Hand-over note after the visit to the media kitchen of a group of microbiology labs

They want a reusable, graduated 1000 mL laboratory bottle with a wide mouth and a screw cap, for mixing, sterilising, storing and pouring media, buffers and powders. Their present bottles are too narrow for a scoop and drip down the outside. Plan for 100,000 a year.

**Must fit**
- Racks, baths and shaker clamps for a 101 mm round body (they take 100 to 102 mm).
- Their ported and vented caps, on the 80 mm wide-neck quick thread: major diameter 80 mm, root 76 mm, three right-hand starts, pitch 5 mm, lead 15 mm.
- Shelves with 250 mm clear height, cap on.
- Scoops and funnel stems up to 55 mm across.

**Use**
- Contents visible. Marks every 100 mL up to 1000 mL, within 5%, with at least 200 mL of room above the top mark.
- Empty mass with cap: 750 g at most.
- Must stand on a 10 degree slope.
- Pours from any side, with media up to 65 °C, without a drip running down the outside.
- Cap off in one and a half turns or fewer. Strong users close it with 6 N m.
- Tight when closed, also with dry goods in a freezer at -30 °C.
- Steam at 121 °C with the cap still on the neck but venting. No pressure rating is wanted.
- The bare container is also baked at 250 °C, and sees sudden changes of 70 K.
- Water, ethanol and dilute bleach.
- Comes apart without tools for brush or machine washing. Anything removed goes back by hand with less than 100 N.

**Our side**
We work as any laboratory-ware maker does: hot-glass forming, lampworking, grinding, annealing and decorating, a plastics shop and a toolroom, with outside suppliers for rubber, metal closures, machined parts and packaging.

---

**What the brief settles first**

The body diameter and neck thread are fixed. That leaves the height, the mouth, the seal and the way to stop drips. The worst cases are:
- 6 N m on the cap. With friction of 0.2, thread and seat together need about 18.5 mm of torque arm, so the pull is 6000 / 18.5 = 325 N.
- Heat, which makes plastic grow away from the neck, and cold, which shrinks a plug out of the mouth.
- A 70 K shock on the container.

**1. A glass container with plastic fittings**

A clear plastic bottle would be lighter, but common clear plastics soften well below the 250 °C bake. The container is therefore glass. Fully restrained, its surface stress in a 70 K shock is E × expansion × 70 / (1 - Poisson's ratio):
- soda-lime: 70,000 × 9e-6 × 70 / 0.78 = 57 MPa
- borosilicate 3.3: 64,000 × 3.3e-6 × 70 / 0.8 = 18 MPa

Borosilicate wins. Only the bare container is baked, so the fittings can be medical polypropylene (PP), which bears steam, ethanol and dilute bleach and has the spring that a seal and a snap need.

**2. Body: wall against mass, volume against height**

- The body is 101 mm across with a 3.8 mm wall, so 93.4 mm inside. Each 100 mL rises 100,000 / 6,851 = 14.6 mm.
- The 1000 mL line comes at about 151 mm, some 5 mm below the start of the shoulder curve. All ten lines therefore lie on the straight wall and are evenly spaced.
- Shoulder and neck hold about 295 mL more.
- A 5 mm wall would add about 113 g over the 146 mm of straight body. That takes the 660 g product to 773 g, over the limit.
- The base is raised 2 mm in the middle, so the bottle stands on a narrow flat ring reaching 81 mm across and does not rock on a bulge. With the centre of mass about 110 mm up, it tips at atan(40.5 / 110) = 20 degrees.

**3. Mouth and thread**

The bore is 65 mm and straight, which passes the 55 mm tools and leaves 5.5 mm of glass behind the thread root. The three round ridges each run 375 degrees. The cap leaves them after about 19 mm of rise, which is 19 / 15 = 1.27 turns.

The cap's ridges reach in to 77.4 mm, an overlap of 1.3 mm a side. At 121 °C the PP grows by 38.7 × 1.45e-4 × 101 = 0.57 mm a side, so with the loosened cap centred about 0.7 mm still holds it. The crests are round, so only about 0.45 mm of flank bears; at 325 N, the pressure over some 770 mm of ridge is about 0.9 MPa.

**4. Seal: a plug lip, without a liner**

A flat rubber liner would seal, but it is one more piece and its edge traps media. A thin lip moulded under the cap's roof does the work:
- The mouth opens as a cone from 65 to 67 mm over its last 5 mm.
- The lip's nose is 0.5 mm a side larger than the cone where it comes to rest. The cone widens 0.2 mm per mm, so the lip meets it 2.5 mm, or 60 degrees, before the stop.
- At -30 °C the lip shrinks by 33.2 × 1.45e-4 × 50 = 0.24 mm a side. About half the squeeze remains.
- A separate rib lands on the flat glass rim and stops the cap, so over-tightening does not drive the lip deeper.
- Half a turn back lifts the cap 7.5 mm. The lip reaches 4.5 mm into the mouth, so it then stands 3 mm clear, or about 1 mm in the steam, where the cap's weight takes up the play in the thread. The bottle vents along the thread with the cap still engaged.

**5. Drips: a separate pouring ring**

A spout pressed into the rim pours from one side only and breaks the flat rim that the cap seats on. A plain glass rim must stay rounded, and liquid follows a round edge. So a PP ring surrounds the rim, with a dished top that starts 0.1 mm below the glass rim and rises to a 0.3 mm edge. The edge cuts the stream, and the last drop runs back in, save for a trace in the small groove beside the rounded rim edge.

The ring has to stay on, seal behind itself and come off for washing:
- **Hold.** Four lugs, each 10 degrees long, catch 0.8 mm under a lip on the glass. A continuous bead of that depth would stretch the whole band by 2.2%. For 3.4 mm² of section that is 2π × 1400 × 3.4 × 0.022 = 660 N radially, and about 540 N of push up the lead-in, far over 100 N. Between the lugs the band stands 0.6 mm clear of the lip, so it can flex.
- **Tightness.** The top of the bore is 0.3 mm a side smaller than the glass and stays stretched, at about 0.3 / 36.1 × 1400 = 12 MPa.
- **Room.** Stretched, the ring is about 77 mm across. It passes inside the cap's 77.4 mm ridges with 0.2 mm a side, so a cap held off centre can brush its edge.

**6. Cap grip and walls**

The cap is 87 mm across and 40 mm high. Its 36 shallow flutes run 29 mm up the side for wet gloves; at 6 N m the hand pushes with 6 / 0.043 = 140 N round the rim. The skirt is 2 to 3.1 mm thick between its ridges, and the roof 2.6 mm before its shallow recesses. A wider bore at the open end clears the bead on the neck by about 0.3 mm a side at room temperature.

**Making 100,000 a year**

- **Bottle: pressed, then blown.** Working necks by hand at five minutes each would take 8,300 hours a year. Instead a plunger presses bore and cone, and a split neck ring forms thread, bead and groove. The body is blown, then annealed and printed, and the print is fired on. This asks for round ridges, generous radii and an even body wall. Mouth and rim stay fire-smooth, without grinding. The scale lines are hollows 0.2 mm deep under the print.
- **Cap: injection-moulded,** gated in a dimple at the centre of the top. The core unscrews, so the ridges run right up into the roof, and lip and seat have no undercut. The outer wall, lip and seat have 0.5 degrees of draft or more; the threaded bore is straight for most of its height.
- **Pouring ring: injection-moulded.** Two side jaws form the band and waist, and the mould halves meet at the lugs, where the ring must spring off an undercut of about 0.9 mm. The gate is on the hidden lower face, away from the pouring edge.
- **Bought in:** glass batch, PP and print colour, and later the silicone seal that the ring still needs.

**Putting it together**

1. Inspect and wash the printed bottle and stand it upright.
2. Press the ring on from above, flare upward, until the lugs snap in and it lands on its ledge.
3. Screw the cap on.

**Check against the brief**

| Target | Verdict |
|---|---|
| 101 mm holders | Met at nominal size; the glass must hold ±1 mm |
| Customer's caps | Thread sizes met; their seals on this mouth and their room for the pouring ring to be tested |
| 250 mm shelf | Met, 222 mm capped |
| 55 mm tools | Met, 65 mm |
| Visible contents | Met, clear glass |
| Marks within 5% | To be tested; 1 mm on the inside diameter shifts volume by 2.1%, and at the 100 mL line 0.7 mm on the height of the floor takes up the whole 5% |
| 200 mL above the top mark | Met, about 295 mL |
| 750 g | Met, 660 g |
| 10 degree slope | Met against tipping, about 20 degrees; sliding on a wet slope to be tested |
| No drips, any side | To be tested |
| Pouring at 65 °C | Missed by an aged ring: only about 0.06 mm a side of ring grip remains when new, and none once a fifth of the 0.3 mm has relaxed; it needs the silicone seal, to be tested with it |
| One and a half turns | Met, 1.27 |
| 6 N m closing | Designed for 6.8 N m; to be tested |
| Tight, also at -30 °C | Not shown: about 0.26 mm of squeeze remains when new, none once half of the 0.5 mm has relaxed, and the cold cap binds on the ring; ring and cap must change, then leakage be tested with an aged lip |
| Steam at 121 °C, venting | By calculation the cap stays on and vents half a turn loose; to be tested |
| 250 °C bake | Met by the glass, whose strain point is about 515 °C; the print must be a fired-on ceramic colour, its bake to be tested |
| 70 K shock | 18 MPa by calculation; to be tested |
| Water, ethanol, bleach | Materials suit; long exposure to be tested |
| Apart without tools | Cap met; the ring needs a pull of about 45 N without its seal, to be tested with it |
| Refit under 100 N | Estimated at 61 N, 43 to 79 N with friction, without the seal; to be tested with it |

**Weak spots**

- Above about 75 °C the ring sits loose and liquid can creep behind it. With the ring centred, its lugs still catch by about 0.27 mm at 121 °C.
- PP relaxes under steady strain, so lip and ring grip will fade with age and heat. To keep hot media from creeping behind an aged ring, a soft silicone seal must close the gap between its bore and the glass lip. Its seat, in a ring only about 0.6 mm thick at the waist, its section and its squeeze have to be worked out against the 100 N refit limit and the ring's 0.2 mm of room in the cap.
- PP turns brittle in the freezer, and a cold cap may crack if dropped. A tougher grade has to be found and drop-tested at -30 °C.
- At -30 °C the skirt shrinks by 41.4 × 1.45e-4 × 50 = 0.3 mm a side. That takes up its clearance over bead and thread, and the ridges come in by 0.28 mm where the pouring ring has 0.2 mm of room, so a cold cap binds. This stays open: before release the ring's flare must be slimmed and the cap's bore widened, by amounts still to be worked out.
- The glass thins to about 2.9 mm behind the ring's groove.
- The bottle must never be heated with the cap tight: it can burst. Someone may forget, so the print on the glass warns, opposite the scale and in letters 5 mm high: "Loosen cap half a turn before heating". It is printed along with the scale; being only ink, it has no shape in the model. Whether a warning is enough has still to be asked of the labs.

I have yet to build the seal into the model that follows, and I will not release the bottle without it.

design.py (build123d, millimetres) builds the pieces and their assembly, and ends with product, the parts list, where each made piece names the folder of its shop programs. Its other words: bodies: what moves as one, the first standing still; joins: how the copies of a body hold; joints: a tree, each at 0 in the pose drawn; after: joints that move first; holds_by: the pair that keeps a setting, or hand, or load; loose: taken away before the rest moves; flexible: thin and springy; stops: copies that meet at the end of a range; order: each copy with the way it comes from, and how far; show: about six seconds of the product at work; comes_out: pulls right out; bends: pressed aside as the other moves; yearly: how many are made in a year; spec: the ratings, loads, sizes and flows of such a product; turn: leaves its place by turning.

FILE: design.py
from math import atan2, cos, degrees, pi, radians, sin, tan

from build123d import *

# Bottle, z from the bench
BODY_R, RIM_Z, WALL, HEEL_R = 50.5, 217, 3.8, 10
STAND_R, PUSH_R, PUSH_UP, PUSH_BLEND = 37, 27, 2, 15  # standing ring round the raised centre of the base
SHOULDER_Z, SHOULDER_R, NECK_Z, NECK_R, NECK_BLEND = 165, 25, 179, 39.2, 8
BEAD_R, BEAD_Z, BEAD_UNDER, BEAD_OVER, EDGE_R = 41.4, 186, 1.4, 3.5, 0.5  # transfer bead
BORE_R, THROAT_R = 32.5, 34.5  # the plunger's straight bore, and where the shoulder runs into it
MOUTH_H, MOUTH_TAPER, MOUTH_ROUND = 5, 0.2, 1  # sealing cone, pressed by the plunger and left fire-smooth
RIM_R, RIM_H, RIM_BLEND = 36.4, 2.5, 5  # retaining lip for the ring
GROOVE_R, GROOVE_H, GROOVE_ROUND, LEDGE_Z = 35.5, 1.9, 1.3, 210.9  # round groove under it, and the ledge that the ring stands on
MARKS, MARK_ML, MARK_ARC = 10, 100, 28
MARK_R, MARK_DEPTH = 0.7, 0.2

# 80 mm wide-neck quick thread: three starts, right hand, round crests
THREAD_R, ROOT_R, PITCH, STARTS, FLANK = 40, 38, 5, 3, 30
LEAD = PITCH * STARTS
RIDGE_TIP, RIDGE_ROOT, RIDGE_FOOT, RIDGE_Z, RIDGE_FROM, RIDGE_ARC = 1, 0.8, 0.5, 192.5, 256, 375

# Pouring ring as moulded, z from its lower edge; the glass spreads its pouring edge to 77 across
RING_Z, RING_H, RING_R, RING_EDGE = 211, 7, 38.1, 0.3
BAND_R, BAND_H, WAIST_R, WAIST_Z = 38, 4.3, 36.7, 5.4
RING_GRIP, GRIP_Z, GRIP_BLEND = 0.3, 4.9, 3  # the top of its bore is stretched over the glass and stays tight to 75 C
RING_BORE_R, RAMP_Z = 37, 3.4  # below that it stands clear, so that the band can flex while the lugs pass
LUGS, LUG_ARC, CATCH, LEAD_IN, LUG_Z = 4, 10, 0.8, 1.5, 1.8  # snap lugs; the catch is more than the 0.63 that the ring grows by 140 C

# Cap, z from its open end
CAP_H, CAP_R, COLLAR_H, GRIP_R, TOP_ROUND, DRAFT = 40, 43.5, 11, 43.2, 2.5, 0.5
FLUTES, FLUTE_R, FLUTE_DEPTH = 36, 9, 0.75
FIELD_R, FIELD_DEPTH, DIMPLE_R, DIMPLE_DEPTH, GATE_R = 32.5, 0.2, 2.4, 0.7, 0.8
ROOF, HEADROOM, ROOT_ROUND = 2.6, 2.4, 0.5
RELIEF_R, RELIEF_H, SKIRT_R, SKIRT_FROM, SKIRT_TO = 41.4, 5, 40.3, 7.5, 27  # room for the transfer bead and for the glass thread
CREST_R, CAP_RIDGE_TIP, FLANK_PLAY = 38.7, 0.7, 0.02  # the cap's ridges pass the ring and bear under those of the glass: by 1.3, and by 0.6 at 140 C
CAP_RIDGE_ARC = 720  # they run out into the roof, so that the core can unscrew
SEAT_IN, SEAT_OUT = 34.5, 35.7  # rib that lands on the rim and stops the cap
LIP_ROOT, LIP_TIP, LIP_DEPTH, NOSE_H, NOSE_IN = 0.8, 0.6, 4, 0.5, 0.2  # plug lip, with no undercut: its nose wedges into the mouth's cone
SQUEEZE = 0.5  # of the lip, a side; it shrinks by 0.3 at most at -40 C, and still seals
CEILING = CAP_H - ROOF
SEAT_Z = CEILING - HEADROOM
SHUT_Z = RIM_Z - SEAT_Z
SLOPE = tan(radians(DRAFT))

SCALE_TURN, CAP_X, CAP_Y, CAP_TURN, CAP_LEAN = 44, -88.3, -30.7, 12, 1.2

# The bottle's outside and inside, as (r, z) corners from the middle of the base to the rim
INNER_R, DROP = BODY_R - WALL, WALL * tan(atan2(BODY_R - NECK_R, NECK_Z - SHOULDER_Z) / 2)
OUTSIDE = [
    (0, PUSH_UP), (PUSH_R, PUSH_UP, PUSH_BLEND), (STAND_R, 0, PUSH_BLEND), (BODY_R, 0, HEEL_R),
    (BODY_R, SHOULDER_Z, SHOULDER_R), (NECK_R, NECK_Z, NECK_BLEND),
    (NECK_R, BEAD_Z - BEAD_UNDER, 1), (BEAD_R, BEAD_Z, EDGE_R), (ROOT_R, BEAD_Z + BEAD_OVER, 2),
    (ROOT_R, LEDGE_Z, EDGE_R), (GROOVE_R, LEDGE_Z, GROOVE_ROUND), (GROOVE_R, LEDGE_Z + GROOVE_H, GROOVE_ROUND),
    (RIM_R, RIM_Z - RIM_H, RIM_BLEND), (RIM_R, RIM_Z, EDGE_R), (0, RIM_Z)]
INSIDE = [
    (0, PUSH_UP + WALL), (PUSH_R, PUSH_UP + WALL, PUSH_BLEND), (STAND_R, WALL, PUSH_BLEND), (INNER_R, WALL, HEEL_R - WALL),
    (INNER_R, SHOULDER_Z - DROP, SHOULDER_R - WALL), (THROAT_R, NECK_Z, NECK_BLEND + WALL), (BORE_R, BEAD_Z + BEAD_OVER, SHOULDER_R),
    (BORE_R, RIM_Z - MOUTH_H, MOUTH_H), (BORE_R + MOUTH_H * MOUTH_TAPER, RIM_Z, MOUTH_ROUND), (SEAT_IN, RIM_Z),
    (SEAT_IN, RIM_Z + WALL), (0, RIM_Z + WALL)]


def rounded(corners):
    """A face from (r, z) corners; a third number rounds that corner."""
    with BuildSketch() as face:
        Polygon(*[c[:2] for c in corners], align=None)
        for r, z, *radius in corners:
            if radius:
                fillet(face.vertices().sort_by_distance((r, z, 0))[0], radius[0])
    return face.face()


def ridge(root_r, crest_r, tip, z, arc):
    """One start of the thread, round in crest, root and ends."""
    way, lengths = (1 if crest_r > root_r else -1), arc // 72
    half = (abs(crest_r - root_r) + tip) * tan(radians(FLANK))
    flank = [(root_r - way * 0.3, half + RIDGE_FOOT), (root_r - way * 0.1, half + RIDGE_FOOT), (root_r, half, RIDGE_ROOT)]
    lower, upper = ([(r, z + side * h, *radius) for r, h, *radius in flank] for side in (-1, 1))
    section = Plane.XZ * rounded([*lower, (crest_r + way * tip, z, tip), *upper[::-1]])
    rise = LEAD * arc / 360
    helix = Edge.make_helix(LEAD, rise, root_r, center=(0, 0, z))
    nose, radial = split(section, Plane.XY.offset(z)), Axis((0, 0, z), (1, 0, 0))
    tail = Location((0, 0, rise), arc) * revolve(nose, radial.reverse(), 180)
    with BuildPart() as start:
        sweep(section, Wire([helix.trim(k / lengths, (k + 1) / lengths) for k in range(lengths)]), is_frenet=True)
        revolve(nose, radial, 180)
        add(tail)
    return start.part


def bottle_room():
    with BuildPart() as room:
        with BuildSketch(Plane.XZ):
            add(rounded(INSIDE))
        revolve(axis=Axis.Z)
    return room.part


def mark_heights():
    """The level of each 100 mL."""
    heel_volume = split(bottle_room(), Plane.XY.offset(HEEL_R), Keep.BOTTOM).volume
    return [HEEL_R + (k * MARK_ML * 1000 - heel_volume) / (pi * INNER_R ** 2) for k in range(1, MARKS + 1)]


def mark():
    """The room of one scale line, centred on -Y."""
    path_r = BODY_R + MARK_R - MARK_DEPTH
    with BuildPart() as line:
        with BuildSketch(Plane.XZ), Locations((path_r, 0)):
            Circle(MARK_R)
        revolve(axis=Axis.Z, revolution_arc=MARK_ARC)
        with PolarLocations(path_r, 2, 0, MARK_ARC, endpoint=True):
            Sphere(MARK_R)
    return Rot(0, 0, -90 - MARK_ARC / 2) * line.part


def make_bottle():
    start, room = ridge(ROOT_R, THREAD_R, RIDGE_TIP, RIDGE_Z, RIDGE_ARC), bottle_room()
    line, levels = mark(), mark_heights()
    with BuildPart() as bottle:
        with BuildSketch(Plane.XZ):
            add(rounded(OUTSIDE))
        revolve(axis=Axis.Z)
        add(room, mode=Mode.SUBTRACT)
        with PolarLocations(0, STARTS, RIDGE_FROM):
            add(start)
        with Locations([(0, 0, z) for z in levels]):
            add(line, mode=Mode.SUBTRACT)
    return bottle.part


def make_ring():
    grip_r, lug_r = RIM_R - RING_GRIP, RIM_R - CATCH
    with BuildPart() as lug:
        with BuildSketch(Plane.XZ):
            Polygon((RIM_R, 0), (RING_BORE_R, 0), (RING_BORE_R, RAMP_Z), (lug_r, LUG_Z), (lug_r, LEAD_IN), align=None)
        revolve(axis=Axis.Z, revolution_arc=LUG_ARC)
    with BuildPart() as ring:
        with BuildSketch(Plane.XZ):
            add(rounded([
                (RING_BORE_R, 0), (BAND_R, 0, 0.3), (BAND_R, BAND_H, 0.4), (WAIST_R, WAIST_Z, 0.3),
                (RING_R, RING_H - RING_EDGE), (RING_R, RING_H), (RING_R - RING_EDGE, RING_H),  # pouring edge
                (grip_r, RIM_Z - RING_Z), (grip_r, GRIP_Z, GRIP_BLEND), (RING_BORE_R, RAMP_Z)]))  # dished top, which ends level with the rim, and the grip
        revolve(axis=Axis.Z)
        with PolarLocations(0, LUGS, -LUG_ARC / 2):
            add(lug.part)
    return ring.part


def cap_shell():
    """The cap with its bore plain, at the thread's major diameter."""
    grip_h, field_z, dimple_z = CAP_H - COLLAR_H, CAP_H - FIELD_DEPTH, CAP_H - DIMPLE_DEPTH
    lip_r, tip_z = BORE_R + (MOUTH_H - LIP_DEPTH) * MOUTH_TAPER + SQUEEZE, SEAT_Z - LIP_DEPTH - NOSE_H
    taper = (CEILING - tip_z) * SLOPE
    with BuildPart() as cap:
        with BuildSketch(Plane.XZ):
            add(rounded([
                (RELIEF_R + RELIEF_H * SLOPE, 0), (CAP_R, 0), (CAP_R - COLLAR_H * SLOPE, COLLAR_H, 0.1),  # collar
                (GRIP_R, COLLAR_H), (GRIP_R - grip_h * SLOPE, CAP_H, TOP_ROUND),
                (FIELD_R + FIELD_DEPTH, CAP_H), (FIELD_R, field_z), (DIMPLE_R, field_z),  # sunk field
                (DIMPLE_R - 1, dimple_z, 1), (GATE_R, dimple_z), (GATE_R, CAP_H), (0, CAP_H), (0, CEILING),  # gate dimple
                (lip_r + taper - LIP_ROOT, CEILING, ROOT_ROUND), (lip_r - LIP_TIP, tip_z), (lip_r - NOSE_IN, tip_z),  # plug lip
                (lip_r, tip_z + NOSE_H, 2 * ROOT_ROUND), (lip_r + taper, CEILING, ROOT_ROUND),  # its sealing face
                (SEAT_IN - taper, CEILING, ROOT_ROUND), (SEAT_IN, SEAT_Z), (SEAT_OUT, SEAT_Z), (SEAT_OUT + taper, CEILING, ROOT_ROUND),  # seat
                (SKIRT_R - 0.1, CEILING, 2 * ROOT_ROUND), (SKIRT_R, SKIRT_TO), (SKIRT_R, SKIRT_FROM), (RELIEF_R, RELIEF_H)]))
        revolve(axis=Axis.Z)
        with Locations((0, 0, COLLAR_H)), PolarLocations(GRIP_R - FLUTE_DEPTH + FLUTE_R, FLUTES):
            Cone(FLUTE_R, FLUTE_R + grip_h * SLOPE, grip_h, align=(Align.CENTER, Align.CENTER, Align.MIN), mode=Mode.SUBTRACT)
    return cap.part


def make_cap():
    flank_gap = (THREAD_R + RIDGE_TIP - (CREST_R - CAP_RIDGE_TIP)) * tan(radians(FLANK)) + FLANK_PLAY
    shell, start = cap_shell(), ridge(SKIRT_R, CREST_R, CAP_RIDGE_TIP, RIDGE_Z - flank_gap - SHUT_Z, CAP_RIDGE_ARC)
    start = split(start, Plane.XY.offset(CEILING + ROOT_ROUND), Keep.BOTTOM)
    with BuildPart() as cap:
        add(shell)
        with PolarLocations(0, STARTS, RIDGE_FROM):
            add(start)
    return cap.part


lean = radians(CAP_LEAN)
cap_place = Location((CAP_X, CAP_Y, (CAP_R - COLLAR_H * SLOPE) * cos(lean) + COLLAR_H * sin(lean)), CAP_TURN) * Rot(90 + CAP_LEAN, 0, 0)

if __name__ == "__main__":
    assembly = Compound(children=[
        Location((0, 0, 0), SCALE_TURN) * make_bottle(),  # Bottle-1
        Location((0, 0, RING_Z)) * make_ring(),  # Pouring ring-1
        cap_place * make_cap(),  # Cap-1
    ])

UP = Vector(0, 0, 1)
cap_plane, chord = Plane(cap_place), Vector(0, 0, SHUT_Z) - cap_place.position
swing_axis = chord.cross(UP - cap_plane.z_dir).normalized()
SWING = swing_axis.cross(cap_plane.z_dir).get_angle(swing_axis.cross(UP))
swing_at = cap_place.position + chord / 2 + swing_axis.cross(chord) / (2 * tan(radians(SWING / 2)))
swung_x = cap_plane.x_dir.rotate(Axis((0, 0, 0), swing_axis), SWING)
LIFT, HOVER, ENGAGE = 200, 50, 19  # heights of the cap: carried, over the neck, where the starts catch
RUN, SEALS, SEATS = 360 * ENGAGE / LEAD, 360 * SQUEEZE / MOUTH_TAPER / LEAD, 2  # degrees before tight: starts catch, lip meets the cone, seat lands
TIGHT = (SCALE_TURN - degrees(atan2(swung_x.Y, swung_x.X))) % (360 / STARTS) - 480
LIP_IN, LIP_OUT, OPENING, CLOSING, RATED = 2000, 1750, 1800, 3000, 6800  # N mm; the cone keeps the flanks loaded, so the cap rises as soon as it turns
THREAD = f"{2 * THREAD_R} mm wide-neck thread, {STARTS} starts, lead {LEAD}"
on_cap = {"grip": "Cap-1", "at": (cap_place * Pos(GRIP_R, 0, (COLLAR_H + CAP_H) / 2)).position, "hold": "Bottle-1",
          "by": [["Cap-1", "Bottle-1"]], "source": "lip drag worked; closing and opening torques are usual values"}
on_body = {"grip": "Bottle-1", "at": [BODY_R, 0, RIM_Z / 2], "by": [], "source": "worked"}

# The ring's way along the neck: free above the rim, and home on the ledge
RING_OFF, RING_HOME = RING_H, LEDGE_Z - RING_Z
ring_seat = ["Pouring ring-1", "Bottle-1"]

product = {
    "name": "Wide-mouth glass media bottle, 1000 mL",
    "yearly": 100000,
    "pieces": {
        "Bottle": {"folder": "bottle", "material": "borosilicate glass 3.3", "finish": "clear"},
        "Pouring ring": {"folder": "ring", "material": "PP medical", "finish": "#0820ee plastic", "flexible": True},
        "Cap": {"folder": "cap", "material": "PP medical", "finish": "#0820ee plastic"}},
    "bodies": {"bottle": ["Bottle-1"], "ring": ["Pouring ring-1"], "cap": ["Cap-1"]},
    "joins": [[*ring_seat, "snap"]],
    "bends": [ring_seat],  # the glass lip spreads the lugs by CATCH and the grip by RING_GRIP
    "joints": [
        # Slide: the ring's own travel, from the ledge over the glass lip and off the neck; its grip and lugs hold it home
        # Turn: at TIGHT the lip seals and the seat is on the rim; at the other end the cap comes off its thread
        {"name": "twist", "type": "turn-slide", "on": "bottle", "moves": "ring", "at": [0, 0, RING_Z], "axis": UP,
         "range": {"slide": [RING_HOME, RING_OFF], "turn": [TIGHT, TIGHT + RUN]}, "comes_out": True,
         "after": {"carry.turn": SWING}, "holds_by": ring_seat},
        {"name": "carry", "type": "turn-slide", "on": "ring", "moves": "cap", "at": swing_at, "axis": UP, "about": swing_axis,
         "range": {"slide": [0, LIFT], "turn": [0, SWING]}, "after": {"carry.slide": LIFT}, "loose": True, "holds_by": ["Cap-1", "Bottle-1"]}],
    "stops": [{"joint": "twist.slide", "at": RING_HOME, "between": ring_seat}],
    "order": [
        {"put": ["Bottle-1"]},
        {"put": ["Pouring ring-1"], "from": UP, "travel": 2 * RING_H},
        {"put": ["Cap-1"], "from": UP, "travel": LIFT}],
    "show": [
        {"move": {"carry.slide": LIFT}, "seconds": 0.8},
        {"move": {"carry.turn": SWING / 2}, "seconds": 0.4},
        {"move": {"carry.turn": SWING, "carry.slide": HOVER}, "seconds": 0.7},
        {"move": {"carry.slide": ENGAGE, "twist.turn": TIGHT + RUN}, "seconds": 0.5},
        {"move": {"carry.slide": 0, "twist.turn": TIGHT}, "seconds": 1.8},
        {"move": {"carry.slide": ENGAGE, "twist.turn": TIGHT + RUN}, "seconds": 1.5},
        {"move": {"carry.slide": HOVER}, "seconds": 0.5}],
    "spec": {
        "size": [None, None, RING_Z + RING_H], "grams": 660,
        # It is heated only with the cap half a turn loose
        "wetted": ["Bottle-1", "Pouring ring-1", "Cap-1"], "meets": ["water", "ethanol", "bleach", "autoclave"], "range_c": [-40, 140],
        "loads": [{"joint": "twist.turn", "newton_metres": RATED / 1000}],  # it goes from the cap through thread and seat into the glass, and none of it through the ring
        "acts": [
            {"act": "pick up cap", "joint": "carry.slide", "from": 0, "to": HOVER, **on_cap, "by": [], "source": "worked",
             "curve": [[0, 0.4], [HOVER, 0.4]]},
            {"act": "run cap down", "mate": THREAD, "from": 0, "to": RUN - SEALS, **on_cap,
             "curve": [[0, 10], [RUN - SEALS, 10]]},
            {"act": "screw cap tight", "joint": "twist.turn", "from": TIGHT + SEALS, "to": TIGHT, **on_cap,
             "curve": [[TIGHT + SEALS, 10], [TIGHT + SEATS, LIP_IN], [TIGHT, CLOSING]]},
            {"act": "lift", "mate": "bench", "from": 0, "to": 100, **on_body,  # empty; 9.8 N more when full
             "curve": [[0, 6.1], [100, 6.1]]},
            {"act": "screw cap loose", "joint": "twist.turn", "from": TIGHT, "to": TIGHT + SEALS, **on_cap,  # it vents at the end of this
             "curve": [[TIGHT, 0], [TIGHT + SEATS / 2, OPENING], [TIGHT + SEATS, LIP_OUT], [TIGHT + SEALS, 10]]},
            {"act": "run cap off", "mate": THREAD, "from": SEALS, "to": RUN, **on_cap,
             "curve": [[SEALS, 10], [RUN, 10]]},
            {"act": "pour", "mate": "beaker", "from": 0, "to": 120, **on_body,  # degrees of tilt against N mm at the grip, from full
             "curve": [[0, 0], [30, 170], [60, 270], [75, 240], [90, 85], [120, 55]]},
            {"act": "press ring on after washing", "joint": "twist.slide", "from": RING_OFF, "to": RING_HOME, "grip": "Pouring ring-1",
             "at": [RING_R - RING_EDGE / 2, 0, RING_Z + RING_H], "hold": "Bottle-1", "by": [ring_seat], "source": "worked",
             "curve": [[RING_OFF, 0], [5.6, 0], [4.2, 18], [3.9, 8], [2.2, 2], [0.4, 61], [RING_HOME, 45]]}]},  # the lugs pass first, then the grip stretches
}
